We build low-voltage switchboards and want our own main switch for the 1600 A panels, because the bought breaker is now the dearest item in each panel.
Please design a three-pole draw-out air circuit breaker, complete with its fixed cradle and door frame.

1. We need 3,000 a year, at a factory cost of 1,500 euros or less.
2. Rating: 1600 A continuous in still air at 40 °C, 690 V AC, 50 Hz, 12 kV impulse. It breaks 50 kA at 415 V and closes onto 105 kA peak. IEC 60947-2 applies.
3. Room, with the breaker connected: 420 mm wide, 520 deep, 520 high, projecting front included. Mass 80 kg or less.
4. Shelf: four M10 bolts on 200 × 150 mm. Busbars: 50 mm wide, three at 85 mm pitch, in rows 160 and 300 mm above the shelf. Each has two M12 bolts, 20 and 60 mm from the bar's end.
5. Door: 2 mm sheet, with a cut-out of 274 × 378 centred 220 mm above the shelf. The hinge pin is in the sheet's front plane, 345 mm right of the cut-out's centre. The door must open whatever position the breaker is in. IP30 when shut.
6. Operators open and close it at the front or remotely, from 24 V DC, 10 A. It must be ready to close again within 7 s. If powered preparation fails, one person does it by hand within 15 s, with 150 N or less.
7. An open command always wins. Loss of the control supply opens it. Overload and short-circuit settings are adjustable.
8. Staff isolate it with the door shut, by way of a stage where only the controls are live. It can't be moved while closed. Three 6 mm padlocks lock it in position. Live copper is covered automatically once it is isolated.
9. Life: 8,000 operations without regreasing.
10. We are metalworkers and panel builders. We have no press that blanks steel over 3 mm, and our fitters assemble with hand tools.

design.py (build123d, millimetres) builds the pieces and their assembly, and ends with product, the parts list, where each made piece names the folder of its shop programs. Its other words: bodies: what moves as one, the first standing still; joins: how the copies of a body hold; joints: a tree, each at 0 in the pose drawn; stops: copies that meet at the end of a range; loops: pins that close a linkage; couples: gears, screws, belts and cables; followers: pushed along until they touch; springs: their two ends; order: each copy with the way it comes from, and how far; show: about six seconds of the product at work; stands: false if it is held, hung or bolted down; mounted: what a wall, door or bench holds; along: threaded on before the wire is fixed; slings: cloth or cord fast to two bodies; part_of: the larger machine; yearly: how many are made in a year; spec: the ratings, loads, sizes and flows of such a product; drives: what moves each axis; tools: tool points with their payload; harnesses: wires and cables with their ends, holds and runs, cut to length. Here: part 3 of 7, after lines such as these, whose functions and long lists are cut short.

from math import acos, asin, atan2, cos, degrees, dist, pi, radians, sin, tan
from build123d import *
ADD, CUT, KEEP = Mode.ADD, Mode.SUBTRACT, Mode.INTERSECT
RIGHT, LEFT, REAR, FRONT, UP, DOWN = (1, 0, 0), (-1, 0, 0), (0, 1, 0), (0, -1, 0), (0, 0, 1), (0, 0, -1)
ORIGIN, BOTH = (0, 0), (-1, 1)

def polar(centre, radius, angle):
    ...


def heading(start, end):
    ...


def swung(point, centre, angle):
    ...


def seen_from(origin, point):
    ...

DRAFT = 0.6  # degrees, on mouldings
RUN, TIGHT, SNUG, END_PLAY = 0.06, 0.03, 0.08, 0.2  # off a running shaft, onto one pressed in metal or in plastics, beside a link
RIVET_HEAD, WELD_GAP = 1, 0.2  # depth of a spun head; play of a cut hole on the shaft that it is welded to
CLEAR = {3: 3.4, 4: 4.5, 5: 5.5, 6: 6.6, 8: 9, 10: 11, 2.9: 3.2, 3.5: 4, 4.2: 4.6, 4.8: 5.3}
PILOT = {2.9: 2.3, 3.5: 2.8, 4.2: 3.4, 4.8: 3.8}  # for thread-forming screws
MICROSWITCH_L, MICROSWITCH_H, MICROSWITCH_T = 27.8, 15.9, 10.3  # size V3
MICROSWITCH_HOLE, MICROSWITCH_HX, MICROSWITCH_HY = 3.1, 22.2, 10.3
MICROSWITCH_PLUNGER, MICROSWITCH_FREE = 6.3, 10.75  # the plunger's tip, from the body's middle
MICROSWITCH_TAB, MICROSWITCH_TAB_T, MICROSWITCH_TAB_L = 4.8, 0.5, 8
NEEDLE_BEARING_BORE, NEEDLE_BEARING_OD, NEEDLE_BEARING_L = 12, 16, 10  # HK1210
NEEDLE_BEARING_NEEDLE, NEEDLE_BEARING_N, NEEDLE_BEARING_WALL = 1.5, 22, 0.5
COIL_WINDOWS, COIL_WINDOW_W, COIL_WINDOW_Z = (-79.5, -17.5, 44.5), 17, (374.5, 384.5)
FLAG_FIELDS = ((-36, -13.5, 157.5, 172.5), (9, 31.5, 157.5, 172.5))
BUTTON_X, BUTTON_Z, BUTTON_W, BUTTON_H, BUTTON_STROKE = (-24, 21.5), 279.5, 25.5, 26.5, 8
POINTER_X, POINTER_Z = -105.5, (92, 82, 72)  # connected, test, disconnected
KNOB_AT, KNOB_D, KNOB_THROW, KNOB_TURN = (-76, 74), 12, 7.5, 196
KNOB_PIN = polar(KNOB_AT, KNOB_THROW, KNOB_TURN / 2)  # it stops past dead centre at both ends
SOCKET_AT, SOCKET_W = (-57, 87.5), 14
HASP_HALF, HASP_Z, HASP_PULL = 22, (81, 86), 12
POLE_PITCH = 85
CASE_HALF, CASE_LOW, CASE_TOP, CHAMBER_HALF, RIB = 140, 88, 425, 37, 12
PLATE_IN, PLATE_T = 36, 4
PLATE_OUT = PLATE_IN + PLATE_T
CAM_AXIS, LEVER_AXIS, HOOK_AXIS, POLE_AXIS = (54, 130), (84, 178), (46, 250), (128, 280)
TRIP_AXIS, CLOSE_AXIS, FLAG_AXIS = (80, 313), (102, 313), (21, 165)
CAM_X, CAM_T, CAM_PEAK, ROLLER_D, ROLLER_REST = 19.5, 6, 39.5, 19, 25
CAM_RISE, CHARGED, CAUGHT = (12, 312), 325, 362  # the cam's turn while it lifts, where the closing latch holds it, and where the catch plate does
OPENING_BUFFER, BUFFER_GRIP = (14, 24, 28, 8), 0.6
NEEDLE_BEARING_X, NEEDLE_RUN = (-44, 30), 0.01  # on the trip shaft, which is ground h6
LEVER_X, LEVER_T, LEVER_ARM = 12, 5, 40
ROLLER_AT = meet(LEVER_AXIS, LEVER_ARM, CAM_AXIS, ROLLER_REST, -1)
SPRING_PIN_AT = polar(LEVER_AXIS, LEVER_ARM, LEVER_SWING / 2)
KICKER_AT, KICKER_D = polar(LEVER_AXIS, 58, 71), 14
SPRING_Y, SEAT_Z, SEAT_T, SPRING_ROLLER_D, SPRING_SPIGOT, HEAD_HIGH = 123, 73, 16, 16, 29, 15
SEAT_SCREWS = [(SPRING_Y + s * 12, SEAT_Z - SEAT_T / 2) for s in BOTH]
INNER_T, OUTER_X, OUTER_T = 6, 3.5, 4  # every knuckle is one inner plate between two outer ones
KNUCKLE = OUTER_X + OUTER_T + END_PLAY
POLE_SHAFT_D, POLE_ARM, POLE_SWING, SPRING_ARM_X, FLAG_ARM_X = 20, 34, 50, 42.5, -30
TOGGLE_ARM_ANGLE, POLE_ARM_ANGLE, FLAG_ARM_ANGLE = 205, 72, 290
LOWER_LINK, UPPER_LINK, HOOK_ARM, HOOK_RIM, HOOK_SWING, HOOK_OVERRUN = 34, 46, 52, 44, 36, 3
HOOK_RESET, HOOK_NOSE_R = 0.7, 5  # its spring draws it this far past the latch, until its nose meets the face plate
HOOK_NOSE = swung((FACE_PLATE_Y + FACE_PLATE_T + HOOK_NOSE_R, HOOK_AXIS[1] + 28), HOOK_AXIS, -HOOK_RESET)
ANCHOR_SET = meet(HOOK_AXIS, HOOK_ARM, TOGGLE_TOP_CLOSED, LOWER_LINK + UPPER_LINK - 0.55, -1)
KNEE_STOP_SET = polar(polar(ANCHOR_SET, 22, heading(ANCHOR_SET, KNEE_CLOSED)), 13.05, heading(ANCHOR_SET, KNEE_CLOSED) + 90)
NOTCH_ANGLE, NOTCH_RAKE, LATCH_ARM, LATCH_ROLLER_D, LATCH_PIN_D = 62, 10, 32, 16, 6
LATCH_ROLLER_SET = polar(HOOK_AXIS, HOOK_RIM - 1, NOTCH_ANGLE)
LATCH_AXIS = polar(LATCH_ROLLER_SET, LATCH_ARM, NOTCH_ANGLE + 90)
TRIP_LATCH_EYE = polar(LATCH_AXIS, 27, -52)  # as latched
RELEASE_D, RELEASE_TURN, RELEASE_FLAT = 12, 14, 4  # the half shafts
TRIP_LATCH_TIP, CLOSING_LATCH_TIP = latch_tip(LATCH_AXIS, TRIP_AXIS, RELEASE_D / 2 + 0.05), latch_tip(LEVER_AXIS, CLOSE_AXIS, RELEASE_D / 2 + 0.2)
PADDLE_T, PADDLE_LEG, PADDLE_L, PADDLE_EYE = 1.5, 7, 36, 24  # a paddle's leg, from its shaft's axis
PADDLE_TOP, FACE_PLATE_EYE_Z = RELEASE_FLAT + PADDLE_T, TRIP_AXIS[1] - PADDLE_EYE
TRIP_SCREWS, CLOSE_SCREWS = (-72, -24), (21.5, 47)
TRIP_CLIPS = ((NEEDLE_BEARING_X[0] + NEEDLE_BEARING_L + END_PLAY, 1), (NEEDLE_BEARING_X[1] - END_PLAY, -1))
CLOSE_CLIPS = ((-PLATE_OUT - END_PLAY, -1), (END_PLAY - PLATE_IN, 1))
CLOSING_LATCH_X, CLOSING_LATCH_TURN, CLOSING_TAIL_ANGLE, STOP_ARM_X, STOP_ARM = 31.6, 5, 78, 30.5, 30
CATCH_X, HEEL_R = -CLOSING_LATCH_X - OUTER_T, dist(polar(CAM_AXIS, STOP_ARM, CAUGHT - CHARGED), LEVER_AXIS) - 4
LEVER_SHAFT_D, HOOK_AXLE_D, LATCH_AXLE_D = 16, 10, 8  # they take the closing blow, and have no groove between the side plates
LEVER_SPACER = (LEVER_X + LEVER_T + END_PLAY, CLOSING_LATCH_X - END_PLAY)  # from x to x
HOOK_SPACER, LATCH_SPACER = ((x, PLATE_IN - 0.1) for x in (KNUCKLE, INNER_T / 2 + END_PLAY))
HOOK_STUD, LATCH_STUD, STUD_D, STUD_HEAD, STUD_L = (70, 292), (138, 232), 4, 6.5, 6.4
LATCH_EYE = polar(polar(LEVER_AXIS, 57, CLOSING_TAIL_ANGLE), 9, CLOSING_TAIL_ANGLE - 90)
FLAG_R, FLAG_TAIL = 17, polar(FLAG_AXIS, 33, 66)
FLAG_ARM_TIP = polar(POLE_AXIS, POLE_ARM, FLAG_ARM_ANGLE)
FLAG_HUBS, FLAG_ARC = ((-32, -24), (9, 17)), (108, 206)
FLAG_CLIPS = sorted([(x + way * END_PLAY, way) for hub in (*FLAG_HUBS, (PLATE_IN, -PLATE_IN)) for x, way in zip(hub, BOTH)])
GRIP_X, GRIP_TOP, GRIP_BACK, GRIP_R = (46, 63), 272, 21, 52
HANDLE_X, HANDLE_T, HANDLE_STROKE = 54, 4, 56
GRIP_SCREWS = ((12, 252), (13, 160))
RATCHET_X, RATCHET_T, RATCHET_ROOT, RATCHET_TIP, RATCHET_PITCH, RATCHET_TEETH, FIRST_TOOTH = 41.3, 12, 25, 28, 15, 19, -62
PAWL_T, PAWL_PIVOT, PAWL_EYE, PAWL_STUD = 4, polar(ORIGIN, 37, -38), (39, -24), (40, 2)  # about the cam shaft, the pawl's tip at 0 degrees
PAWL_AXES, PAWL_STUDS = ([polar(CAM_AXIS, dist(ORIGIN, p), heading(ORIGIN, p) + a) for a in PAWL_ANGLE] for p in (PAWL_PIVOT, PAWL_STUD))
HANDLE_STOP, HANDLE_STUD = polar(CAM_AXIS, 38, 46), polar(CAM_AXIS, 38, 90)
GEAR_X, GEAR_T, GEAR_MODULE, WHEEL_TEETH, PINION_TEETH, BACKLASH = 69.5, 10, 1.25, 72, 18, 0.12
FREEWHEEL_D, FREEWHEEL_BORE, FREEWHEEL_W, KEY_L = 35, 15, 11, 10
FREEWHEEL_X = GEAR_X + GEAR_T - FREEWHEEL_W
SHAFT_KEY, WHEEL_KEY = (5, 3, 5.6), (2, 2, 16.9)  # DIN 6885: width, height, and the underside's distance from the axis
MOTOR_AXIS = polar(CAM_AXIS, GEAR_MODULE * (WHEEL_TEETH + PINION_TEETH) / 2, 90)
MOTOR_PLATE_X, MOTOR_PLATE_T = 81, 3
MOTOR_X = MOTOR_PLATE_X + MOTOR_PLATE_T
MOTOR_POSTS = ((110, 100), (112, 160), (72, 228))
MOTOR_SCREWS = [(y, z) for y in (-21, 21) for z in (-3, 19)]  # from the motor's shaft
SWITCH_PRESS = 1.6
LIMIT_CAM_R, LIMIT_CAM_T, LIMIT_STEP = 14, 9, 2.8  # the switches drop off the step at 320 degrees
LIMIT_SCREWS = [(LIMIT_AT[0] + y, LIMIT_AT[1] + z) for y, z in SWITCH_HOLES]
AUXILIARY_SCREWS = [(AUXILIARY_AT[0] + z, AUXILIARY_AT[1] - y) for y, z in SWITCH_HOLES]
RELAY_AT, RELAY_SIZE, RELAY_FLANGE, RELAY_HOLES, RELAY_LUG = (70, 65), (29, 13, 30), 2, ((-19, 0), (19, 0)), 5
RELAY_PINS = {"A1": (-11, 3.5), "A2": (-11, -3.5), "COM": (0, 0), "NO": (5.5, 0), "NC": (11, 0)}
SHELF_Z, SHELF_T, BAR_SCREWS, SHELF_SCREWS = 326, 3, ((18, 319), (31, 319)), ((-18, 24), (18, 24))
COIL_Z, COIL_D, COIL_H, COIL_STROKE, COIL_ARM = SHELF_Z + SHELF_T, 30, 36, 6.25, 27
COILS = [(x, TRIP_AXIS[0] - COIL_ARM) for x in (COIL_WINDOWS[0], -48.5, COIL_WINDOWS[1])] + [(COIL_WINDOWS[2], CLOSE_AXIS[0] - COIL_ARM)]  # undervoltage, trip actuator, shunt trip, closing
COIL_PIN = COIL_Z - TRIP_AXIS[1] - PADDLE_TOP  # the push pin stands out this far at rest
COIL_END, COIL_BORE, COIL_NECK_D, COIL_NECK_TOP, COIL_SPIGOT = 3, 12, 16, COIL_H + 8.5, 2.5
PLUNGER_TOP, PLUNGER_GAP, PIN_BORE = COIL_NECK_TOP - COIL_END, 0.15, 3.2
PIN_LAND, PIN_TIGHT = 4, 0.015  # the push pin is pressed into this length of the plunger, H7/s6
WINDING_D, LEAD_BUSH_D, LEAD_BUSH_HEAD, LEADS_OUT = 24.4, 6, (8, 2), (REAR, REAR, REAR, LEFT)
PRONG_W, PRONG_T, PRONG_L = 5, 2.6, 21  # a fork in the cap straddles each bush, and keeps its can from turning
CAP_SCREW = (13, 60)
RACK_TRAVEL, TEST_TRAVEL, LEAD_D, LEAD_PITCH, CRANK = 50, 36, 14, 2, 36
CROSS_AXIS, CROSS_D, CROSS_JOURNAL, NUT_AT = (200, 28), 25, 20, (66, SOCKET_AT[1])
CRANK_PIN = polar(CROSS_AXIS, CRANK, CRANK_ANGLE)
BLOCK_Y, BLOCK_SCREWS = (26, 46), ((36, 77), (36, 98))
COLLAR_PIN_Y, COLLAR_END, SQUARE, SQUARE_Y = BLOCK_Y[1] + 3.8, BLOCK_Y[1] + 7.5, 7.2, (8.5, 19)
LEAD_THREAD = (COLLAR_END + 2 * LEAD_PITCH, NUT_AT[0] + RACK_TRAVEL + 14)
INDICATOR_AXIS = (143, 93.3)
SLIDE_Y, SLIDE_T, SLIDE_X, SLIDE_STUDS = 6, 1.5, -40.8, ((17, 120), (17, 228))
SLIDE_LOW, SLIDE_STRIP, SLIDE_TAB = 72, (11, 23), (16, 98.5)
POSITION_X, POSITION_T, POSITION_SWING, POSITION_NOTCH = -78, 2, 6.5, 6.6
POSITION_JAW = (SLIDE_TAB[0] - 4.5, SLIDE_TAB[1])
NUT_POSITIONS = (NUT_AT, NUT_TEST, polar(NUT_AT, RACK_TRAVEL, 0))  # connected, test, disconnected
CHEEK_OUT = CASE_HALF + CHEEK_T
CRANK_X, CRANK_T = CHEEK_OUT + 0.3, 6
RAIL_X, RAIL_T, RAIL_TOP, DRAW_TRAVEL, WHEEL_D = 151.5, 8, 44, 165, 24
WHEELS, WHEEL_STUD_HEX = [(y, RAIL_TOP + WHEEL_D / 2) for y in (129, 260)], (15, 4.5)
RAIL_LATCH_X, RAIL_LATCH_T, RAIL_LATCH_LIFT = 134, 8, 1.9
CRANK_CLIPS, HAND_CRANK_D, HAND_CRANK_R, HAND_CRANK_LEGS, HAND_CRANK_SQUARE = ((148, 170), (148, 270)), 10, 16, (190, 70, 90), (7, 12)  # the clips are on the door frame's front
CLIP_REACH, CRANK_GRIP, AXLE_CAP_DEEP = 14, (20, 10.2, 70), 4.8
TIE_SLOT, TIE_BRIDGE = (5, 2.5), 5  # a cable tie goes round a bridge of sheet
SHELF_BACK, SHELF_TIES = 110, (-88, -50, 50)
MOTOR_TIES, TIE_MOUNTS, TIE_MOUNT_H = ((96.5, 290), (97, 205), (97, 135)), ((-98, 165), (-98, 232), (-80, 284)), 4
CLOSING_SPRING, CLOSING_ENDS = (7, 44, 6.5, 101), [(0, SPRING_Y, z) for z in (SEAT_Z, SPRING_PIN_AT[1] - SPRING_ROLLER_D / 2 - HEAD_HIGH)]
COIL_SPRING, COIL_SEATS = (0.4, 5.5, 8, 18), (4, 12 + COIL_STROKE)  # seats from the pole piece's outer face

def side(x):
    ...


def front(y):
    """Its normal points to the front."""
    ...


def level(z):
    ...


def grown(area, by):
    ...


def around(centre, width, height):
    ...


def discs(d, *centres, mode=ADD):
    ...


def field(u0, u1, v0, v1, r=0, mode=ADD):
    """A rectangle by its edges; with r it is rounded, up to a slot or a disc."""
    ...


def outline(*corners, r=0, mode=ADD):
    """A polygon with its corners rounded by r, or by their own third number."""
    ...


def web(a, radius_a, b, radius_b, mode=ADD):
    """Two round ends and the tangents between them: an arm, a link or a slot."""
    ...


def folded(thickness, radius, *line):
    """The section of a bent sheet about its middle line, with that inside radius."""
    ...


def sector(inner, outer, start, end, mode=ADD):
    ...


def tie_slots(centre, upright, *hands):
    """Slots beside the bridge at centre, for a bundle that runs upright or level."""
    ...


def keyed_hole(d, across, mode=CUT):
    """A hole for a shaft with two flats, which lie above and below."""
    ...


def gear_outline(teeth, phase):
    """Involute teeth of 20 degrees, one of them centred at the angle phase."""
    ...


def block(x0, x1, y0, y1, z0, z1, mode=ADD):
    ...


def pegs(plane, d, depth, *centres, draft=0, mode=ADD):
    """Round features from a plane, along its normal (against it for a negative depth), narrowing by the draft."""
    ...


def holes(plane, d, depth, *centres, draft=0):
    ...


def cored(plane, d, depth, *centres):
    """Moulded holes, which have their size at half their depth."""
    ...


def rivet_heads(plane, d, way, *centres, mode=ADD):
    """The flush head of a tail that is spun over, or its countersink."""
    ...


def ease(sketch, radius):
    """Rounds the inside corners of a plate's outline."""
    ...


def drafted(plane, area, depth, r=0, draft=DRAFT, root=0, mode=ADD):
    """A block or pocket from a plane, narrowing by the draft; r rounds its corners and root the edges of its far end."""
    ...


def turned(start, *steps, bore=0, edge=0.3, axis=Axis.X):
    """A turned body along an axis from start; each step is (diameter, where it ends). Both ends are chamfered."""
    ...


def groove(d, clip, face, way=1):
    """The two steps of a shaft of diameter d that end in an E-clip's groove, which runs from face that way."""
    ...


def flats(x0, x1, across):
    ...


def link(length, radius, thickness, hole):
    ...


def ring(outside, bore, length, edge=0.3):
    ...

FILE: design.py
def make_needle_bearing_needles():
    middle, room = (NEEDLE_BEARING_BORE + NEEDLE_BEARING_NEEDLE) / 2, NEEDLE_BEARING_L - 2 * NEEDLE_BEARING_WALL
    with BuildPart() as needles:
        Cylinder(middle + 0.25 * NEEDLE_BEARING_NEEDLE, room - 0.2)  # the cage
        Cylinder(middle - 0.2 * NEEDLE_BEARING_NEEDLE, room, mode=CUT)
        with PolarLocations(middle, NEEDLE_BEARING_N):
            Cylinder(NEEDLE_BEARING_NEEDLE / 2 - 0.01, room - 0.4 * NEEDLE_BEARING_NEEDLE - 0.6)
    return Pos(0, 0, NEEDLE_BEARING_L / 2) * needles.part


def make_lever_plate():
    pins = [seen_from(LEVER_AXIS, p) for p in (ROLLER_AT, SPRING_PIN_AT, KICKER_AT)]
    with BuildPart() as plate:
        with BuildSketch(side(0)) as star:
            for hub, pin, radius in zip((16, 13, 13), pins, (9, 10, 8)):
                web(ORIGIN, hub, pin, radius)
            ease(star, 6)
            discs(LEVER_SHAFT_D, ORIGIN, mode=CUT)
            discs(10, *pins[:2], mode=CUT)
            discs(8, pins[2], mode=CUT)
        extrude(amount=LEVER_T)
    return plate.part


def make_lever_shaft():
    """Carries the driving lever, the catch plate and the closing latch; the opening springs hook into its ends."""
    shoulder = LEVER_SPACER[1]
    with BuildPart() as shaft:
        turned(-58, (12 - RUN, -54), (10, -52), (12 - RUN, 0.1 - PLATE_IN), (14 - RUN, -shoulder), (LEVER_SHAFT_D - RUN, shoulder),
               (14 - RUN, PLATE_IN - 0.1), (12 - RUN, 52), (10, 54), (12 - RUN, 58))
    return shaft.part


def spacer(d, start, end):
    """A sleeve that keeps a lever in its place on a plain axle of diameter d."""
    return ring(d + 3.5, d + 0.2, end - start)


def make_lever_spacer():
    return spacer(LEVER_SHAFT_D, *LEVER_SPACER)


def make_roller_pin():
    outside = LEVER_X + LEVER_T
    with BuildPart() as pin:
        turned(-30, *groove(10, 8, -27.4, -1), (10, -outside), (10 + TIGHT, outside), *groove(10, 8, 27.4), (10, 30))
    return pin.part


def make_cam_roller():
    return ring(ROLLER_D, 10.04, 9.8)


def make_kicker_pin():
    with BuildPart() as pin:
        turned(-LEVER_X - LEVER_T, (8 + TIGHT, LEVER_X + LEVER_T))
    return pin.part


def make_head_pin():
    """The catch plate is pressed on its long end."""
    with BuildPart() as pin:
        turned(CATCH_X, (9 + TIGHT, CATCH_X + OUTER_T), (10 - RUN, -LEVER_X - LEVER_T), (10 + TIGHT, LEVER_X + LEVER_T))
    return pin.part


def make_kicker_roller():
    return ring(KICKER_D, 8.1, 2 * (LEVER_X - END_PLAY))


def make_spring_roller():
    return ring(SPRING_ROLLER_D, 10.1, 2 * (LEVER_X - END_PLAY))


def make_spring_head():
    """The closing spring's tappet: it bears on the driving lever's roller, and its rod runs in the guide."""
    with BuildPart() as head:
        turned(-72, (12 - RUN, -6), (SPRING_SPIGOT, 0), (CLOSING_SPRING[1], 4.5), (23, HEAD_HIGH), axis=Axis.Z)
    return head.part


def make_spring_guide():
    with BuildPart() as guide:
        turned(-SEAT_T, (20 + TIGHT, 0), (SPRING_SPIGOT, 6), (20, 58), bore=12, axis=Axis.Z)
    return guide.part


def make_spring_seat():
    with BuildPart() as seat:
        block(-PLATE_IN, PLATE_IN, SPRING_Y - 22.5, SPRING_Y + 22.5, SEAT_Z - SEAT_T, SEAT_Z)
        holes(level(SEAT_Z), 20, -SEAT_T, (0, SPRING_Y))
        for s in BOTH:
            holes(side(s * PLATE_IN), 5, -s * 15, *SEAT_SCREWS)
    return seat.part


def axle(d):
    """A plain pin with its shoulders between the side plates."""
    with BuildPart() as pin:
        turned(-PLATE_OUT, (d - 2 - RUN, 0.1 - PLATE_IN), (d - RUN, PLATE_IN - 0.1), (d - 2 - RUN, PLATE_OUT))
    return pin.part


def make_hook_axle():
    return axle(HOOK_AXLE_D)


def make_hook_spacer():
    return spacer(HOOK_AXLE_D, *HOOK_SPACER)


def make_latch_axle():
    return axle(LATCH_AXLE_D)


def make_latch_spacer():
    return spacer(LATCH_AXLE_D, *LATCH_SPACER)


def knuckle_pin(d):
    with BuildPart() as pin:
        turned(-KNUCKLE - 1.6, (d + 3, -KNUCKLE), *groove(d - RUN, d - 2, KNUCKLE), (d - RUN, KNUCKLE + 2.3))
    return pin.part


def make_link_pin():
    return knuckle_pin(8)


def make_latch_pin():
    return knuckle_pin(LATCH_PIN_D)


def make_hook_plate():
    """The toggle's anchor, drawn as latched: the trip latch's roller bears on the raked flank beside the rim."""
    anchor, stop, roller = (seen_from(HOOK_AXIS, p) for p in (ANCHOR_SET, KNEE_STOP_SET, LATCH_ROLLER_SET))
    flank = NOTCH_ANGLE + NOTCH_RAKE
    touch = polar(roller, LATCH_ROLLER_D / 2 + 0.05, flank + 90)
    with BuildPart() as hook:
        with BuildSketch(side(0)) as plate:
            outline((11, 0), (*polar(touch, -12, flank), 5), polar(touch, 12, flank), polar(ORIGIN, 60, 107), (-16, 28), (-5, 0))
            discs(2 * HOOK_RIM, ORIGIN, mode=KEEP)
            web(ORIGIN, 11, anchor, 9)
            web(ORIGIN, 10, stop, 8)
            web(stop, 7.5, anchor, 8.5)
            web(ORIGIN, 11, seen_from(HOOK_AXIS, HOOK_NOSE), HOOK_NOSE_R)
            ease(plate, 2)
            discs(HOOK_AXLE_D, ORIGIN, mode=CUT)
            discs(8, anchor, stop, mode=CUT)
        extrude(amount=OUTER_T)
    return hook.part


def make_knee_stop():
    """Stops the toggle just past dead centre; the hook's spring hangs on its end."""
    with BuildPart() as pin:
        turned(-KNUCKLE, (8 + TIGHT, KNUCKLE), (8 - RUN, 31), (6, 33), (8 - RUN, 35))
    return pin.part


def make_lower_link():
    return link(LOWER_LINK, 9, INNER_T, 8)


def make_upper_link():
    return link(UPPER_LINK, 8, OUTER_T, 8)


def make_trip_latch():
    roller, eye = (seen_from(LATCH_AXIS, p) for p in (LATCH_ROLLER_SET, TRIP_LATCH_EYE))
    reach, lead = TRIP_LATCH_TIP
    with BuildPart() as latch:
        with BuildSketch(side(-INNER_T / 2)) as plate:
            web(ORIGIN, 7, roller, 7)
            sector(6, reach, lead - 28, lead)
            web(polar(eye, 12, 75), 6, eye, 4)
            ease(plate, 1)
            discs(LATCH_AXLE_D, ORIGIN, mode=CUT)
            discs(LATCH_PIN_D, roller, mode=CUT)
            discs(3, eye, mode=CUT)
        extrude(amount=INNER_T)
    return latch.part


def make_latch_roller():
    """Large on a thin pin, so that the hook's rake throws it off with twice what friction holds."""
    return ring(LATCH_ROLLER_D, LATCH_PIN_D, OUTER_T)


def make_closing_latch():
    reach, lead = CLOSING_LATCH_TIP
    touch = seen_from(LEVER_AXIS, polar(polar(CAM_AXIS, STOP_ARM, 0), 4.05, 70))  # the nose is raked 20 degrees, so the stop arm throws it off
    tip, eye = polar(touch, 1, 160), seen_from(LEVER_AXIS, LATCH_EYE)
    with BuildPart() as latch:
        with BuildSketch(side(0)) as plate:
            web(ORIGIN, 11, polar(ORIGIN, reach - 9, CLOSING_TAIL_ANGLE), 3.6)
            sector(reach - 30, reach, CLOSING_TAIL_ANGLE, lead)
            sector(reach - 10, reach, lead - CLOSING_LATCH_TURN - 0.5, lead)
            outline(tip, (*polar(touch, 6, -20), 1.5), (10.5, 0), (tip[0], 0))
            discs(8, eye)
            ease(plate, 1)
            discs(14, ORIGIN, mode=CUT)
            discs(3, eye, mode=CUT)
        extrude(amount=OUTER_T)
    return latch.part


def half_shaft(d, start, end, clips, latch_x, latch_way, seats, screws):
    """A release shaft at rest: cut to its middle where the latch passes, with flats for its paddle."""
    with BuildPart() as shaft:
        turned(start, *[step for x, way in clips for step in groove(d, 9, x, way)], (d, end))
        with BuildSketch(side(latch_x[0])):
            outline(*[swung(p, ORIGIN, latch_way - RELEASE_TURN) for p in ((0, -8), (8, -8), (8, 8), (0, 8))])
        extrude(amount=latch_x[1] - latch_x[0], mode=CUT)
        for seat in seats:
            block(*seat, -RELEASE_D, RELEASE_D, RELEASE_FLAT, RELEASE_D, CUT)
        holes(level(RELEASE_FLAT), 4, -RELEASE_D, *[(x, 0) for x in screws])
    return shaft.part


def make_trip_shaft():
    return half_shaft(RELEASE_D - NEEDLE_RUN, -85, PLATE_OUT, TRIP_CLIPS, (-4, 4), heading(TRIP_AXIS, LATCH_AXIS), ((-85, -44), (-31.5, -11.5)), TRIP_SCREWS)


def make_close_shaft():
    return half_shaft(RELEASE_D - RUN, -44, 53, CLOSE_CLIPS, (CLOSING_LATCH_X - 1, PLATE_IN), heading(CLOSE_AXIS, LEVER_AXIS), ((13.5, 29.5), (40.5, 53)), CLOSE_SCREWS)


def paddle(shape, screws, leg_x, way):
    """A plate on a half shaft for the coils' pins, with a leg for the button's rod behind (1) or in front of (-1) the shaft."""
    y, z = way * (PADDLE_LEG + PADDLE_T / 2), RELEASE_FLAT + PADDLE_T / 2
    with BuildPart() as plate:
        with BuildSketch(level(RELEASE_FLAT)):
            outline(*shape, r=1.5)
            discs(CLEAR[4], *[(x, 0) for x in screws], mode=CUT)
        extrude(amount=PADDLE_T)
        with BuildSketch(side(leg_x - 5)):
            folded(PADDLE_T, PADDLE_T, (way * 4, z), (y, z), (y, -PADDLE_L))
        extrude(amount=10)
        holes(front(y + PADDLE_T), 2, 2 * PADDLE_T, (leg_x, -PADDLE_EYE))
    return plate.part


def make_trip_paddle():
    """Its long finger lies under the interlock slide's tab."""
    return paddle([(-85, 5), (-85, -33), (-53, -33), (-53, -64), (-44.5, -64), (-44.5, -33), (-12, -33), (-12, 5), (-31, 5), (-31, -15), (-44.5, -15), (-44.5, 5)], TRIP_SCREWS, BUTTON_X[0], 1)


def make_close_paddle():
    return paddle([(14, -5), (29, -5), (29, 12), (41, 12), (41, -33), (53, -33), (53, 19), (14, 19)], CLOSE_SCREWS, BUTTON_X[1], -1)


def make_pole_shaft():
    with BuildPart() as shaft:
        turned(-POLE_PITCH - 10, (POLE_SHAFT_D - RUN, POLE_PITCH + 10), edge=1)
        block(MOTOR_PLATE_X - 2 * MICROSWITCH_T, MOTOR_PLATE_X - 2.5, -11, SWITCH_PRESS - POLE_SHAFT_D / 2, -10, 10, CUT)  # works the auxiliary switches
    return shaft.part


def shaft_arm(thickness, boss, hole, length, *angles, shaft=POLE_SHAFT_D):
    with BuildPart() as arm:
        with BuildSketch(side(-thickness / 2)) as plate:
            for angle in angles:
                web(ORIGIN, shaft / 2 + 5, polar(ORIGIN, length, angle), boss)
            if angles[1:]:
                ease(plate, 6)
            discs(shaft - RUN + WELD_GAP, ORIGIN, mode=CUT)
            discs(hole, *[polar(ORIGIN, length, angle) for angle in angles], mode=CUT)
        extrude(amount=thickness)
    return arm.part


def make_pole_arm():
    return shaft_arm(INNER_T, 8.5, 8, POLE_ARM, 0)


def make_centre_arm():
    return shaft_arm(INNER_T, 8.5, 8, POLE_ARM, 0, TOGGLE_ARM_ANGLE - POLE_ARM_ANGLE)


def make_spring_arm():
    with BuildPart() as arm:
        add(shaft_arm(OUTER_T, 7, 6, POLE_ARM, 0))
        rivet_heads(side(-OUTER_T / 2), 6, 1, (POLE_ARM, 0), mode=CUT)
    return arm.part


def make_spring_arm_pin():
    with BuildPart() as pin:
        turned(-OUTER_T / 2, (6, OUTER_T / 2), (8, 9.25), (5, 11.75), (8, 14))
        rivet_heads(side(-OUTER_T / 2), 6, 1, ORIGIN)
    return pin.part


def make_flag_arm_pin():
    with BuildPart() as pin:
        turned(-5.5, (4 - RUN, -OUTER_T / 2 - 0.8), (6 - RUN, OUTER_T / 2))
    return pin.part


def make_open_stop():
    """Carries the buffer that the pole shaft's arm lands on."""
    bore, clip = OPENING_BUFFER[0], OPENING_BUFFER[3] + 2 * END_PLAY
    with BuildPart() as stop:
        turned(-PLATE_T, (10, 0), *groove(bore, 12, clip), (bore, clip + 3))
        rivet_heads(side(-PLATE_T), 10, 1, ORIGIN)
    return stop.part


def make_spring_stud():
    with BuildPart() as stud:
        turned(-PLATE_T, (3, 0), (STUD_D, 5.3), (STUD_HEAD, STUD_L))
        rivet_heads(side(-PLATE_T), 3, 1, ORIGIN)
    return stud.part


def make_latch_stop():
    with BuildPart() as stop:
        turned(-PLATE_T, (3, 0), (STUD_D, STUD_L))
        rivet_heads(side(-PLATE_T), 3, 1, ORIGIN)
    return stop.part


def flag_features(window, hub):
    """A drum behind its window, on a web and hub. The mould parts at the web."""
    with BuildSketch(side(hub[0]), mode=Mode.PRIVATE) as drum:
        sector(FLAG_R - 2.3, FLAG_R, *FLAG_ARC)
    for end in (window[1] + 0.5, window[0] + 0.5)[:1 + (window[0] < hub[0])]:
        extrude(drum.sketch, end - hub[0], taper=0.8)
    with BuildSketch(side(hub[0]), mode=Mode.PRIVATE) as spoke:
        sector(3, FLAG_R - 1, FLAG_ARC[0] + 2, FLAG_ARC[1] - 2)
    extrude(spoke.sketch, 2.5)
    pegs(side(hub[0]), 10, hub[1] - hub[0], ORIGIN, draft=DRAFT)


def make_contact_flag():
    tail, hub = seen_from(FLAG_AXIS, FLAG_TAIL), FLAG_HUBS[0]
    with BuildPart() as flag:
        flag_features(FLAG_FIELDS[0], hub)
        with BuildSketch(side(hub[0])):
            web(ORIGIN, 4.5, tail, 4)
        extrude(amount=2.5)
        pegs(side(hub[0]), 3.9, -3.5, tail, draft=DRAFT)
        cored(side(hub[1]), 5.2, hub[0] - hub[1], ORIGIN)
    return flag.part


def make_spring_flag():
    """The drum's weight keeps its finger up against the driving lever's roller pin."""
    way, hub = heading(FLAG_AXIS, ROLLER_AT), FLAG_HUBS[1]
    with BuildPart() as flag:
        flag_features(FLAG_FIELDS[1], hub)
        with BuildSketch(side(hub[0])):
            outline(*[swung(p, ORIGIN, way) for p in ((0, -4), (14, -8), (35.5, -8), (35.5, -5), (16, -5), (0, 3))], r=1)
        extrude(amount=2.5)
        cored(side(hub[1]), 5.2, hub[0] - hub[1], ORIGIN)
    return flag.part


def make_flag_rod():
    with BuildPart() as rod:
        turned(-PLATE_OUT, *[step for x, way in FLAG_CLIPS for step in groove(5, 4, x, way)], (5, PLATE_OUT))
    return rod.part


def make_flag_link():
    return link(dist(FLAG_TAIL, FLAG_ARM_TIP), 4, 2, 4.1)


# ---- Charging by hand and by motor
def grip_notch():
    """The handle plate's way in."""
    back = GRIP_BACK - CAM_AXIS[0]
    with BuildPart() as notch:
        drafted(side(GRIP_X[1]), (back - 3.5, back + 1, -36, 90), HANDLE_X - 0.3 - GRIP_X[1], draft=3)
    return notch.part


def make_grip():
    y, top, back = -GRIP_R, GRIP_TOP - CAM_AXIS[1], GRIP_BACK - CAM_AXIS[0]
    screws = [seen_from(CAM_AXIS, p) for p in GRIP_SCREWS]
    floor = GRIP_X[0] + 2.5
    with BuildPart() as grip:
        for start, inset, mode in ((GRIP_X[0], 0, ADD), (floor, 2.3, CUT)):  # hollow toward the right
            for x in (GRIP_X[1], start):
                less = inset + (GRIP_X[1] - x) * tan(radians(DRAFT))
                heel = 180 + degrees(acos((less - back) / (GRIP_R - less)))
                with BuildSketch(side(x)):
                    with BuildLine():
                        CenterArc(ORIGIN, GRIP_R - less, 180, heel - 180)
                        Polyline(polar(ORIGIN, GRIP_R - less, heel), (back - less, top - less), (y + 4, top - less))
                        CenterArc((y + 4, top - 4), 4 - less, 90, 90)
                        Line((y + less, top - 4), (y + less, 0))
                    make_face()
            loft(ruled=True, mode=mode)
        pegs(side(floor), 6.5, HANDLE_X - floor, *screws, draft=1)
        cored(side(HANDLE_X), PILOT[2.9], -6, *screws)
        add(grip_notch(), mode=CUT)
    return grip.part


def make_handle_plate():
    stop, pivot, *studs = (seen_from(CAM_AXIS, p) for p in (HANDLE_STOP, PAWL_AXES[1], PAWL_STUDS[1], HANDLE_STUD))
    radius, angle = dist(ORIGIN, stop), heading(ORIGIN, stop)
    with BuildPart() as plate:
        with BuildSketch(side(HANDLE_X)):
            discs(94, ORIGIN)
            outline((-46.5, 0), (-47.5, 134, 3), (-36.5, 134, 3), (-36.5, 85, 30), (-12, 42), (-12, 0))
            sector(radius - 4, radius + 4, angle - HANDLE_STROKE, angle, CUT)
            discs(8, stop, swung(stop, ORIGIN, -HANDLE_STROKE), mode=CUT)
            discs(15, ORIGIN, mode=CUT)
            discs(5, pivot, mode=CUT)
            discs(3, *studs, mode=CUT)
            discs(CLEAR[2.9], *[seen_from(CAM_AXIS, p) for p in GRIP_SCREWS], mode=CUT)
        extrude(amount=HANDLE_T)
        for d, place in ((5, pivot), (3, studs[0])):
            rivet_heads(side(HANDLE_X + HANDLE_T), d, -1, place, mode=CUT)
        rivet_heads(side(HANDLE_X), 3, 1, studs[1], mode=CUT)
    return plate.part


def make_handle_stop():
    with BuildPart() as stop:
        turned(PLATE_IN, (10, PLATE_OUT), (14, HANDLE_X - 0.5), (7.8, HANDLE_X + HANDLE_T))
        rivet_heads(side(PLATE_IN), 10, 1, ORIGIN)
    return stop.part


def make_handle_spacer():
    return ring(20, 15.1, FREEWHEEL_X - HANDLE_X - HANDLE_T - END_PLAY)


def make_ratchet():
    """A fifth of it has no teeth, so that the lever runs idle once the spring is charged."""
    faces = [FIRST_TOOTH - k * RATCHET_PITCH for k in reversed(range(RATCHET_TEETH))]
    teeth = [polar(ORIGIN, r, a) for a in faces for r in (RATCHET_ROOT, RATCHET_TIP)] + [polar(ORIGIN, RATCHET_ROOT, FIRST_TOOTH + RATCHET_PITCH)]
    with BuildPart() as ratchet:
        with BuildSketch(side(0)) as wheel:
            with BuildLine():
                Polyline(*teeth)
                ThreePointArc(teeth[-1], polar(ORIGIN, RATCHET_ROOT, FIRST_TOOTH + 45), teeth[0])
            make_face()
            fillet(wheel.vertices(), 0.3)
            keyed_hole(18, 15.5)
        extrude(amount=RATCHET_T)
    return ratchet.part


def make_pawl():
    nose = [seen_from(PAWL_PIVOT, p) for p in ((RATCHET_ROOT + 0.05, 0), (30, 0), (33.5, -4), (34.5, -22), (26, -19), (27.7, -7.5))]
    eye = seen_from(PAWL_PIVOT, PAWL_EYE)
    with BuildPart() as pawl:
        with BuildSketch(side(0)) as plate:
            outline((*nose[0], 0.4), *nose[1:], r=1)
            web(ORIGIN, 6.5, eye, 3.5)
            ease(plate, 1)
            discs(7, ORIGIN, mode=CUT)
            discs(2.5, eye, mode=CUT)
        extrude(amount=PAWL_T)
    return pawl.part


def make_pawl_pivot():
    with BuildPart() as pivot:
        turned(-PLATE_T, (5, 0), (7 - RUN, 5.4), (9.5, 6.7))
        rivet_heads(side(-PLATE_T), 5, 1, ORIGIN)
    return pivot.part


def make_gear_wheel():
    with BuildPart() as wheel:
        with BuildSketch(side(0)):
            gear_outline(WHEEL_TEETH, 0)
        extrude(amount=GEAR_T, dir=RIGHT)
        pegs(side(GEAR_T), FREEWHEEL_D + 7, 1.2, ORIGIN)  # the freewheel's shoulder
        holes(side(0), FREEWHEEL_D - TIGHT, GEAR_T, ORIGIN)
        holes(side(GEAR_T), FREEWHEEL_D - 4, 1.2, ORIGIN)
        block(0, 2 * GEAR_T, 0, sum(WHEEL_KEY[1:]) + 0.1, -WHEEL_KEY[0] / 2, WHEEL_KEY[0] / 2, CUT)
    return wheel.part


def make_freewheel():
    """It has a keyway in each ring."""
    with BuildPart() as freewheel:
        turned(0, (FREEWHEEL_D, FREEWHEEL_W), bore=FREEWHEEL_BORE)
        block(0, FREEWHEEL_W, -SHAFT_KEY[0] / 2, SHAFT_KEY[0] / 2, 0, sum(SHAFT_KEY[1:]) + 0.1, CUT)
        block(0, FREEWHEEL_W, WHEEL_KEY[2], FREEWHEEL_D, -WHEEL_KEY[0] / 2, WHEEL_KEY[0] / 2, CUT)
    return freewheel.part


def make_shaft_key():
    width, height, seat = SHAFT_KEY
    with BuildPart() as key:
        with BuildSketch(level(seat)):
            field(*around((FREEWHEEL_X + FREEWHEEL_W / 2, 0), KEY_L, width), r=width / 2)
        extrude(amount=height)
    return key.part


def make_wheel_key():
    width, height, seat = WHEEL_KEY
    with BuildPart() as key:
        block(0, KEY_L, seat, seat + height, -width / 2, width / 2)
    return key.part


def make_pinion():
    with BuildPart() as pinion:
        with BuildSketch(side(0)):
            gear_outline(PINION_TEETH, 0)
            keyed_hole(10 - TIGHT, 8)
        extrude(amount=GEAR_T, dir=RIGHT)
    return pinion.part


def make_motor():
    with BuildPart() as motor:
        drafted(side(0), (-30, 28, -28, 28), 28, r=6, draft=0)
        pegs(level(28), 42, 76, (11, -14))
        pegs(level(104), 14, 4, (11, -14))
        holes(side(0), 10.1, 20, ORIGIN)
        holes(side(0), 4, 8, *MOTOR_SCREWS)
    return motor.part


def make_motor_shaft():
    with BuildPart() as shaft:
        turned(GEAR_X - MOTOR_X, (10, 20))
        flats(GEAR_X - MOTOR_X, GEAR_X + GEAR_T - MOTOR_X, 8)
    return shaft.part


def make_motor_plate():
    with BuildPart() as plate:
        with BuildSketch(side(MOTOR_PLATE_X)):
            outline((26, 92), (118.5, 92), (118.5, 304), (94, 304), (94, 258), (65, 238), (65, 213), (26, 213), r=4)
            discs(35, POLE_AXIS, mode=CUT)
            for tie, hands in zip(MOTOR_TIES, ([1], BOTH, BOTH)):
                tie_slots(tie, True, *hands)
            discs(12, CAM_AXIS, MOTOR_AXIS, mode=CUT)
            discs(CLEAR[5], *MOTOR_POSTS, mode=CUT)
            discs(CLEAR[4], *[(MOTOR_AXIS[0] + y, MOTOR_AXIS[1] + z) for y, z in MOTOR_SCREWS], mode=CUT)
            discs(3, *LIMIT_SCREWS, *AUXILIARY_SCREWS, mode=CUT)
        extrude(amount=MOTOR_PLATE_T)
    return plate.part


def make_motor_post():
    with BuildPart() as post:
        turned(PLATE_IN, (6, PLATE_OUT), (10, 61), (8.5, 63), (10, MOTOR_PLATE_X))
        rivet_heads(side(PLATE_IN), 6, 1, ORIGIN)
        holes(side(MOTOR_PLATE_X), 5, -13, ORIGIN)
    return post.part


def make_limit_cam():
    """Its step lets a switch go once the main cam is past its peak; the flat presses it again as the spring fires."""
    with BuildPart() as cam:
        pegs(side(0), 2 * LIMIT_CAM_R, LIMIT_CAM_T, ORIGIN, draft=DRAFT)
        with BuildSketch(side(LIMIT_CAM_T)):
            outline(*[swung((y, z + SWITCH_PRESS - LIMIT_CAM_R), ORIGIN, -CHARGED) for y, z in ((-9, 0), (LIMIT_STEP, 0), (LIMIT_STEP, -3), (-9, -3))])
        extrude(amount=-LIMIT_CAM_T, taper=DRAFT, mode=CUT)
        with BuildSketch(side(0)):
            keyed_hole(12.1, 10.1, ADD)
        extrude(amount=LIMIT_CAM_T, taper=DRAFT, mode=CUT)
        with BuildSketch(side(0)):
            discs(20, ORIGIN)
            discs(16, ORIGIN, mode=CUT)
        extrude(amount=LIMIT_CAM_T - 2.2, taper=2, mode=CUT)
    return cam.part

def make_microswitch():
    mid = MICROSWITCH_T / 2
    with BuildPart() as body:
        with Locations((0, 0, mid)):
            Box(MICROSWITCH_L, MICROSWITCH_H, MICROSWITCH_T)
        fillet(body.edges().filter_by(Axis.Z), 1)
        with Locations(*[(s * MICROSWITCH_HX / 2, -s * MICROSWITCH_HY / 2, mid) for s in (-1, 1)]):
            Cylinder(MICROSWITCH_HOLE / 2, MICROSWITCH_T, mode=Mode.SUBTRACT)
        with Locations((0, 0, MICROSWITCH_T)):
            Box(14, 8, 0.5, mode=Mode.SUBTRACT)  # the sunk field for the ratings
        with Locations(Location((MICROSWITCH_PLUNGER, MICROSWITCH_H / 2, mid), (90, 0, 0))):
            Cylinder(1.7, 12, mode=Mode.SUBTRACT)
        with Locations((-9, -MICROSWITCH_H / 2 - MICROSWITCH_TAB_L / 2 + 0.5, mid)):
            Box(MICROSWITCH_TAB_T, MICROSWITCH_TAB_L + 1, MICROSWITCH_TAB)  # common
        with Locations(*[(MICROSWITCH_L / 2 + MICROSWITCH_TAB_L / 2 - 0.5, y, mid) for y in (4.5, -1.5)]):
            Box(MICROSWITCH_TAB_L + 1, MICROSWITCH_TAB_T, MICROSWITCH_TAB)  # normally closed, normally open
        with Locations(Location((-9, -MICROSWITCH_H / 2 - MICROSWITCH_TAB_L + 3, mid), (0, 90, 0))):
            Cylinder(0.8, 3, mode=Mode.SUBTRACT)
        with Locations(Location((MICROSWITCH_L / 2 + MICROSWITCH_TAB_L - 3, 1.5, mid), (90, 0, 0))):
            Cylinder(0.8, 9, mode=Mode.SUBTRACT)
    return body.part


def make_switch_plunger():
    with BuildPart() as plunger:
        with Locations(Location((MICROSWITCH_PLUNGER, MICROSWITCH_FREE, MICROSWITCH_T / 2), (90, 0, 0))):
            Cylinder(1.6, 6, align=(Align.CENTER, Align.CENTER, Align.MIN))
        fillet(plunger.edges().group_by(Axis.Y)[-1], 1)
    return plunger.part


def make_relay():
    length, width, height = RELAY_SIZE
    with BuildPart() as relay:
        drafted(side(0), around(ORIGIN, length + 17, width), RELAY_FLANGE, r=3, draft=0)
        drafted(side(0), around(ORIGIN, length, width), height, r=0.8, draft=0)
        holes(side(0), CLEAR[3], RELAY_FLANGE, *RELAY_HOLES)
        for pin in RELAY_PINS.values():
            drafted(side(height), around(pin, 0.5, 2.8), RELAY_LUG, draft=0)
    return relay.part


# ---- Release coils
# One pot magnet serves all four. The undervoltage release stands on its head, so that its spring trips and its coil holds off.
# The trip actuator is fired from the trip unit's capacitor and has no holding magnet
def make_coil_shelf():
    with BuildPart() as shelf:
        with BuildSketch(level(SHELF_Z)):
            field(-99, 64, 10, SHELF_BACK, r=4)
            for x in SHELF_TIES:
                tie_slots((x, SHELF_BACK - TIE_BRIDGE / 2), False, -1)
            discs(COIL_NECK_D + 0.2, *COILS, mode=CUT)
            discs(CLEAR[4], *SHELF_SCREWS, mode=CUT)
            discs(4, CAP_SCREW, mode=CUT)
        extrude(amount=SHELF_T)
    return shelf.part


def cap_notch():
    """The leads' way out."""
    with BuildPart() as notch:
        drafted(level(COIL_Z), (-88, 24, 90, 98), 24, draft=3)
    return notch.part


def make_coil_cap():
    """Holds the coils down by one screw; its three tabs show in the cover's top windows."""
    area, top = (-99, 64, 4, 95), COIL_Z + COIL_H
    with BuildPart() as cap:
        drafted(level(COIL_Z), area, COIL_H + 2.5, r=4)
        drafted(level(COIL_Z), grown(area, -2.5), COIL_H, r=1.5, root=1, mode=CUT)
        for x in COIL_WINDOWS:
            drafted(level(top + 2.5), (x - 11, x + 11, 4.5, 7), COIL_WINDOW_Z[1] - top - 1)
        forks = [Pos(*coil) * Rot(0, 0, heading(ORIGIN, out)) * Pos((COIL_D + LEAD_BUSH_HEAD[1]) / 2, 0) for coil, out in zip(COILS, LEADS_OUT)]
        with Locations(*forks), GridLocations(0, LEAD_BUSH_HEAD[0] + PRONG_W - 0.2, 1, 2):
            drafted(level(top), around(ORIGIN, PRONG_T, PRONG_W), -PRONG_L)
        pegs(level(top), 9.5, -COIL_H, CAP_SCREW, draft=DRAFT)
        holes(level(COIL_Z), 5.3, COIL_H + 2.5, CAP_SCREW, draft=DRAFT)
        holes(level(top), COIL_NECK_D + 0.3, 2.5, *COILS)
        add(cap_notch(), mode=CUT)
    return cap.part


def make_coil_can():
    """The flux enters the plunger sideways through the neck, so that only the gap at the pole pulls."""
    with BuildPart() as can:
        turned(0, (COIL_D, COIL_H), (COIL_NECK_D, COIL_NECK_TOP), bore=COIL_BORE, axis=Axis.Z)
        holes(level(0), COIL_D - 4, COIL_H - COIL_END, ORIGIN)
        holes(level(0), COIL_D - 2, COIL_END, ORIGIN)
        holes(front(0), LEAD_BUSH_D, -COIL_D, (0, COIL_H / 2))
    return can.part


def make_plunger_stop():
    """Of brass, so that the plunger doesn't cling to it; it guides the pin."""
    with BuildPart() as stop:
        turned(PLUNGER_TOP, (COIL_BORE + TIGHT, COIL_NECK_TOP), (COIL_BORE + 1.5, COIL_NECK_TOP + 0.8), bore=PIN_BORE, axis=Axis.Z)
    return stop.part


def make_lead_bush():
    with BuildPart() as bush:
        turned(WINDING_D / 2 + 0.4, (LEAD_BUSH_D + SNUG, COIL_D / 2), (LEAD_BUSH_HEAD[0], COIL_D / 2 + LEAD_BUSH_HEAD[1]), bore=4.4, axis=Axis.Y)
    return bush.part


def make_coil_pole():
    with BuildPart() as pole:
        turned(-COIL_SPIGOT, (COIL_NECK_D, 0), (COIL_D - 2 + TIGHT, COIL_END), (COIL_BORE, COIL_SEATS[1] - COIL_STROKE), bore=PIN_BORE, axis=Axis.Z)
        holes(level(COIL_SEATS[0]), 6.5, 10, ORIGIN)
    return pole.part


def make_bobbin():
    with BuildPart() as bobbin:
        turned(3, (25.6, 4), (14.4, COIL_H - 4), (25.6, COIL_H - 3), edge=0, axis=Axis.Z)
        for z, way in ((3, 1), (COIL_H - 3, -1)):
            pegs(level(z + way), 25.6, way * 0.2, ORIGIN, draft=88)
            cored(level(z), 12.35, way * (COIL_H / 2 - 3), ORIGIN)
    return bobbin.part


def make_winding():
    with BuildPart() as winding:
        turned(4.2, (WINDING_D, COIL_H - 4.2), bore=14.4, edge=0, axis=Axis.Z)
    return winding.part


def make_plunger():
    with BuildPart() as plunger:
        turned(COIL_SEATS[1], (COIL_BORE - 2 * PLUNGER_GAP, PLUNGER_TOP), bore=3, axis=Axis.Z)
        holes(level(COIL_SEATS[1]), 3.3, PLUNGER_TOP - PIN_LAND - COIL_SEATS[1], ORIGIN)
    return plunger.part


def make_plunger_pin():
    """Of stainless steel, so that no flux passes by the air gap."""
    with BuildPart() as pin:
        turned(-COIL_PIN, (3 + PIN_TIGHT, COIL_H + COIL_PIN + COIL_STROKE), axis=Axis.Z)
    return pin.part


# ---- Racking gear
def make_screw_block():
    with BuildPart() as bearing:
        block(-PLATE_OUT - 30, -PLATE_OUT, *BLOCK_Y, SOCKET_AT[1] - 17.5, SOCKET_AT[1] + 17.5)
        holes(front(BLOCK_Y[1]), LEAD_D + 0.5, BLOCK_Y[1] - BLOCK_Y[0], SOCKET_AT)
        holes(side(-PLATE_OUT), 5, -11, *BLOCK_SCREWS)
    return bearing.part


def make_lead_screw():
    with BuildPart() as screw:
        turned(SQUARE_Y[0], (18, BLOCK_Y[0] - 0.1), (LEAD_D + 0.5 - RUN, COLLAR_END), (LEAD_D - 2.8, LEAD_THREAD[0]), (LEAD_D, LEAD_THREAD[1]), edge=1.3, axis=Axis.Y)
        block(-SQUARE / 2, SQUARE / 2, *SQUARE_Y, -SQUARE / 2, SQUARE / 2, CUT)  # for the crank's 7 square
        holes(front(SQUARE_Y[0]), SQUARE + 0.3, SQUARE_Y[0] - SQUARE_Y[1] - 2.5, ORIGIN)  # the broach's pilot and chip room
        holes(side(-10), 3, 20, (COLLAR_PIN_Y, 0))
    return screw.part


def make_screw_collar():
    with BuildPart() as collar:
        turned(BLOCK_Y[1] + 0.1, (22, COLLAR_END), bore=LEAD_D + 0.5, axis=Axis.Y)
        holes(side(-12), 3, 24, (COLLAR_PIN_Y, 0))
    return collar.part


def make_travelling_nut():
    """One trunnion runs in the side plate's slot; the other goes on to the position indicator."""
    with BuildPart() as nut:
        turned(POINTER_X - SOCKET_AT[0] - 4, (5, -19), *groove(8 - RUN, 6, -16.5, -1), (8 - RUN, -12), (24, 12), (8 - RUN, -PLATE_IN - SOCKET_AT[0]))
        holes(front(13), LEAD_D, 26, ORIGIN)
    return nut.part


def make_racking_link():
    return link(dist(NUT_AT, CRANK_PIN), 7, OUTER_T, 8)


def make_racking_pin():
    with BuildPart() as pin:
        turned(-19, *groove(8 - RUN, 6, -16.5, -1), (8 - RUN, -12), (10 + TIGHT, 12), *groove(8 - RUN, 6, 16.5), (8 - RUN, 19))
    return pin.part


def make_cross_shaft():
    body, shoulder, end = RAIL_LATCH_X - RAIL_LATCH_T, CRANK_X, CRANK_X + CRANK_T
    with BuildPart() as shaft:
        turned(-end, (18 - RUN, -shoulder), (CROSS_JOURNAL - RUN, -body), (CROSS_D - RUN, body), (CROSS_JOURNAL - RUN, shoulder), (18 - RUN, end), edge=0.5)
        for s in BOTH:
            flats(s * shoulder, s * end, 14 - RUN)
    return shaft.part


def make_racking_lever():
    return shaft_arm(8, 9, 10, CRANK, 0, shaft=CROSS_D)


def make_racking_crank():
    with BuildPart() as crank:
        with BuildSketch(side(CRANK_X)):
            web(ORIGIN, 15, (CRANK, 0), 9.5)
            keyed_hole(18, 14)
            discs(10, (CRANK, 0), mode=CUT)
        extrude(amount=CRANK_T)
        rivet_heads(side(CRANK_X), 10, 1, (CRANK, 0), mode=CUT)
    return crank.part


def make_crank_pin():
    with BuildPart() as pin:
        turned(CRANK_X, (10, CRANK_X + CRANK_T), (11.8, RAIL_X + RAIL_T - 0.5))
        rivet_heads(side(CRANK_X), 10, 1, ORIGIN)
    return pin.part


def make_wheel():
    with BuildPart() as wheel:
        turned(RAIL_X - 3, (WHEEL_D + 4, RAIL_X - 0.4), (WHEEL_D, RAIL_X + 5), bore=10)
    return wheel.part


def make_wheel_stud():
    with BuildPart() as stud:
        turned(CASE_HALF - 9, (8, CHEEK_OUT), (14, RAIL_X - 3.2), *groove(9.9, 8, RAIL_X + 5.2), (9.9, RAIL_X + 7.8))
        with BuildSketch(side(CHEEK_OUT)):
            RegularPolygon(WHEEL_STUD_HEX[0] / 2, 6, major_radius=False)
        extrude(amount=WHEEL_STUD_HEX[1])
    return stud.part


def make_indicator_lever():
    """A pin of the nut runs in its slanted slot and lowers the pointer by 20."""
    way = heading(INDICATOR_AXIS, NUT_AT)
    tip, neck = seen_from(INDICATOR_AXIS, (-10.3, POINTER_Z[0])), seen_from(INDICATOR_AXIS, (2, POINTER_Z[0]))
    with BuildPart() as lever:
        with BuildSketch(side(-SLIDE_T / 2)):
            web(ORIGIN, 6, polar(ORIGIN, 80, way), 6)
            web(polar(ORIGIN, 80, way), 5.5, neck, 3)
            field(tip[0], neck[0], tip[1] - 1.3, tip[1] + 1.3)
            web(polar(ORIGIN, 26, way), 2.6, polar(ORIGIN, 79, way), 2.6, CUT)
            discs(5.15, ORIGIN, mode=CUT)
        extrude(amount=SLIDE_T)
    return lever.part


def make_indicator_post():
    beside = SLIDE_T / 2 + END_PLAY
    with BuildPart() as post:
        turned(POINTER_X - 3.5, *groove(5 - RUN, 4, POINTER_X - beside, -1), (5 - RUN, POINTER_X + beside),
               *groove(8 - RUN, 6, POSITION_X - POSITION_T / 2 - END_PLAY, -1), (8 - RUN, POSITION_X + POSITION_T / 2 + END_PLAY), (10, -PLATE_OUT), (5, -PLATE_IN))
        rivet_heads(side(-PLATE_IN), 5, -1, ORIGIN)
    return post.part


def make_position_lever():
    """The socket shutter lowers it under the nut's pin. It lets the shutter rise, and so frees the trip shaft, only with the pin over one of its three notches."""
    edge = [swung((y, NUT_AT[1] - 2.8), INDICATOR_AXIS, -POSITION_SWING) for y in (NUT_AT[0] - 12, NUT_AT[0] + RACK_TRAVEL + 9)]
    jaw, tab = POSITION_JAW[0] - 0.5, POSITION_JAW[1]
    fork = [(jaw, tab - 7), (jaw, tab - 0.8), (jaw + 8, tab - 2.3), (jaw + 8, tab + 2.3), (jaw, tab + 0.8), (jaw, tab + 7), (jaw + 14, tab + 7, 3)]
    shape = [*fork, *edge, polar(INDICATOR_AXIS, 5, 110), polar(INDICATOR_AXIS, 5, -45), (125, 77, 10), (60, 77, 10)]
    with BuildPart() as lever:
        with BuildSketch(side(-POSITION_T / 2)):
            outline(*[(*seen_from(INDICATOR_AXIS, p), *p[2:]) for p in shape], r=0.5)
            discs(13, ORIGIN)
            for place in NUT_POSITIONS:
                pin = seen_from(INDICATOR_AXIS, place)
                web(pin, POSITION_NOTCH / 2, swung(pin, ORIGIN, -POSITION_SWING), POSITION_NOTCH / 2, CUT)
            discs(8.1, ORIGIN, mode=CUT)
        extrude(amount=POSITION_T)
    return lever.part


def make_socket_shutter():
    """Covers the crank's socket until the knob draws it down."""
    x, y = SLIDE_X - 1.5 * SLIDE_T, SLIDE_Y + SLIDE_T / 2
    with BuildPart() as shutter:
        with BuildSketch(front(SLIDE_Y)):
            outline((-87, SLIDE_LOW), (-47, SLIDE_LOW, 0), (-47, HASP_Z[1] + 0.3), (-23, HASP_Z[1] + 0.3), (-23, 95), (-87, 95), r=1)
            web(KNOB_PIN, 2.1, polar(KNOB_PIN, KNOB_THROW + 1.5, 0), 2.1, CUT)
        extrude(amount=-SLIDE_T)
        with BuildSketch(level(SLIDE_LOW)):
            folded(SLIDE_T, SLIDE_T, (-47, y), (x, y), (x, SLIDE_STRIP[1]))
        extrude(amount=11)
        with BuildSketch(side(POSITION_X)):  # the tab in the position lever's fork
            folded(SLIDE_T, SLIDE_T, (y, 94), (y, SLIDE_TAB[1]), SLIDE_TAB)
        extrude(amount=6.5, both=True)
    return shutter.part


def make_interlock_slide():
    """Goes down with the socket shutter, and its tab turns the trip shaft: the breaker can't be racked closed, or close while the crank is in."""
    x, tab = SLIDE_X - SLIDE_T / 2, TRIP_AXIS[1] + PADDLE_TOP + 1 + SLIDE_T / 2
    with BuildPart() as strip:
        with BuildSketch(front(SLIDE_STRIP[1])):
            folded(SLIDE_T, SLIDE_T, (x, SLIDE_LOW), (x, tab), (COILS[1][0] - 4, tab))
        extrude(amount=SLIDE_STRIP[1] - SLIDE_STRIP[0])
        with BuildSketch(side(SLIDE_X)):
            for stud in SLIDE_STUDS:
                web(stud, 2.6, (stud[0], stud[1] + 2 * KNOB_THROW), 2.6)
        extrude(amount=-SLIDE_T, mode=CUT)
    return strip.part


def make_slide_stud():
    with BuildPart() as stud:
        turned(SLIDE_X - SLIDE_T - 1.7, (9, SLIDE_X - SLIDE_T - END_PLAY), (5, -PLATE_OUT), (4 - RUN, -PLATE_IN))
    return stud.part


def make_hand_crank():
    shank, throw, grip = HAND_CRANK_LEGS
    with BuildPart() as crank:
        with BuildLine(side(0)):
            FilletPolyline(ORIGIN, (0, shank), (throw, shank), (throw, shank + grip), radius=HAND_CRANK_R)
        with BuildSketch():
            Circle(HAND_CRANK_D / 2)
        sweep()
        with BuildSketch():
            Circle(6)
            Rectangle(HAND_CRANK_SQUARE[0], HAND_CRANK_SQUARE[0], mode=CUT)
        extrude(amount=HAND_CRANK_SQUARE[1], mode=CUT)
    return crank.part


def make_crank_grip():
    """Turns on the crank, between its bend and the cap."""
    outside, bore, length = CRANK_GRIP
    with BuildPart() as grip:
        turned(-length, (outside, 0), bore=bore, edge=0, axis=Axis.Z)
    return grip.part


def make_crank_clip():
    with BuildPart() as clip:
        block(0, CLIP_REACH + 3, -7, 7, -6, 6)
        holes(level(-6), HAND_CRANK_D, 12, (CLIP_REACH, 0))
        holes(side(0), CLEAR[3.5], 8, ORIGIN)
        holes(side(3), 8.4, CLIP_REACH, ORIGIN)
    return clip.part
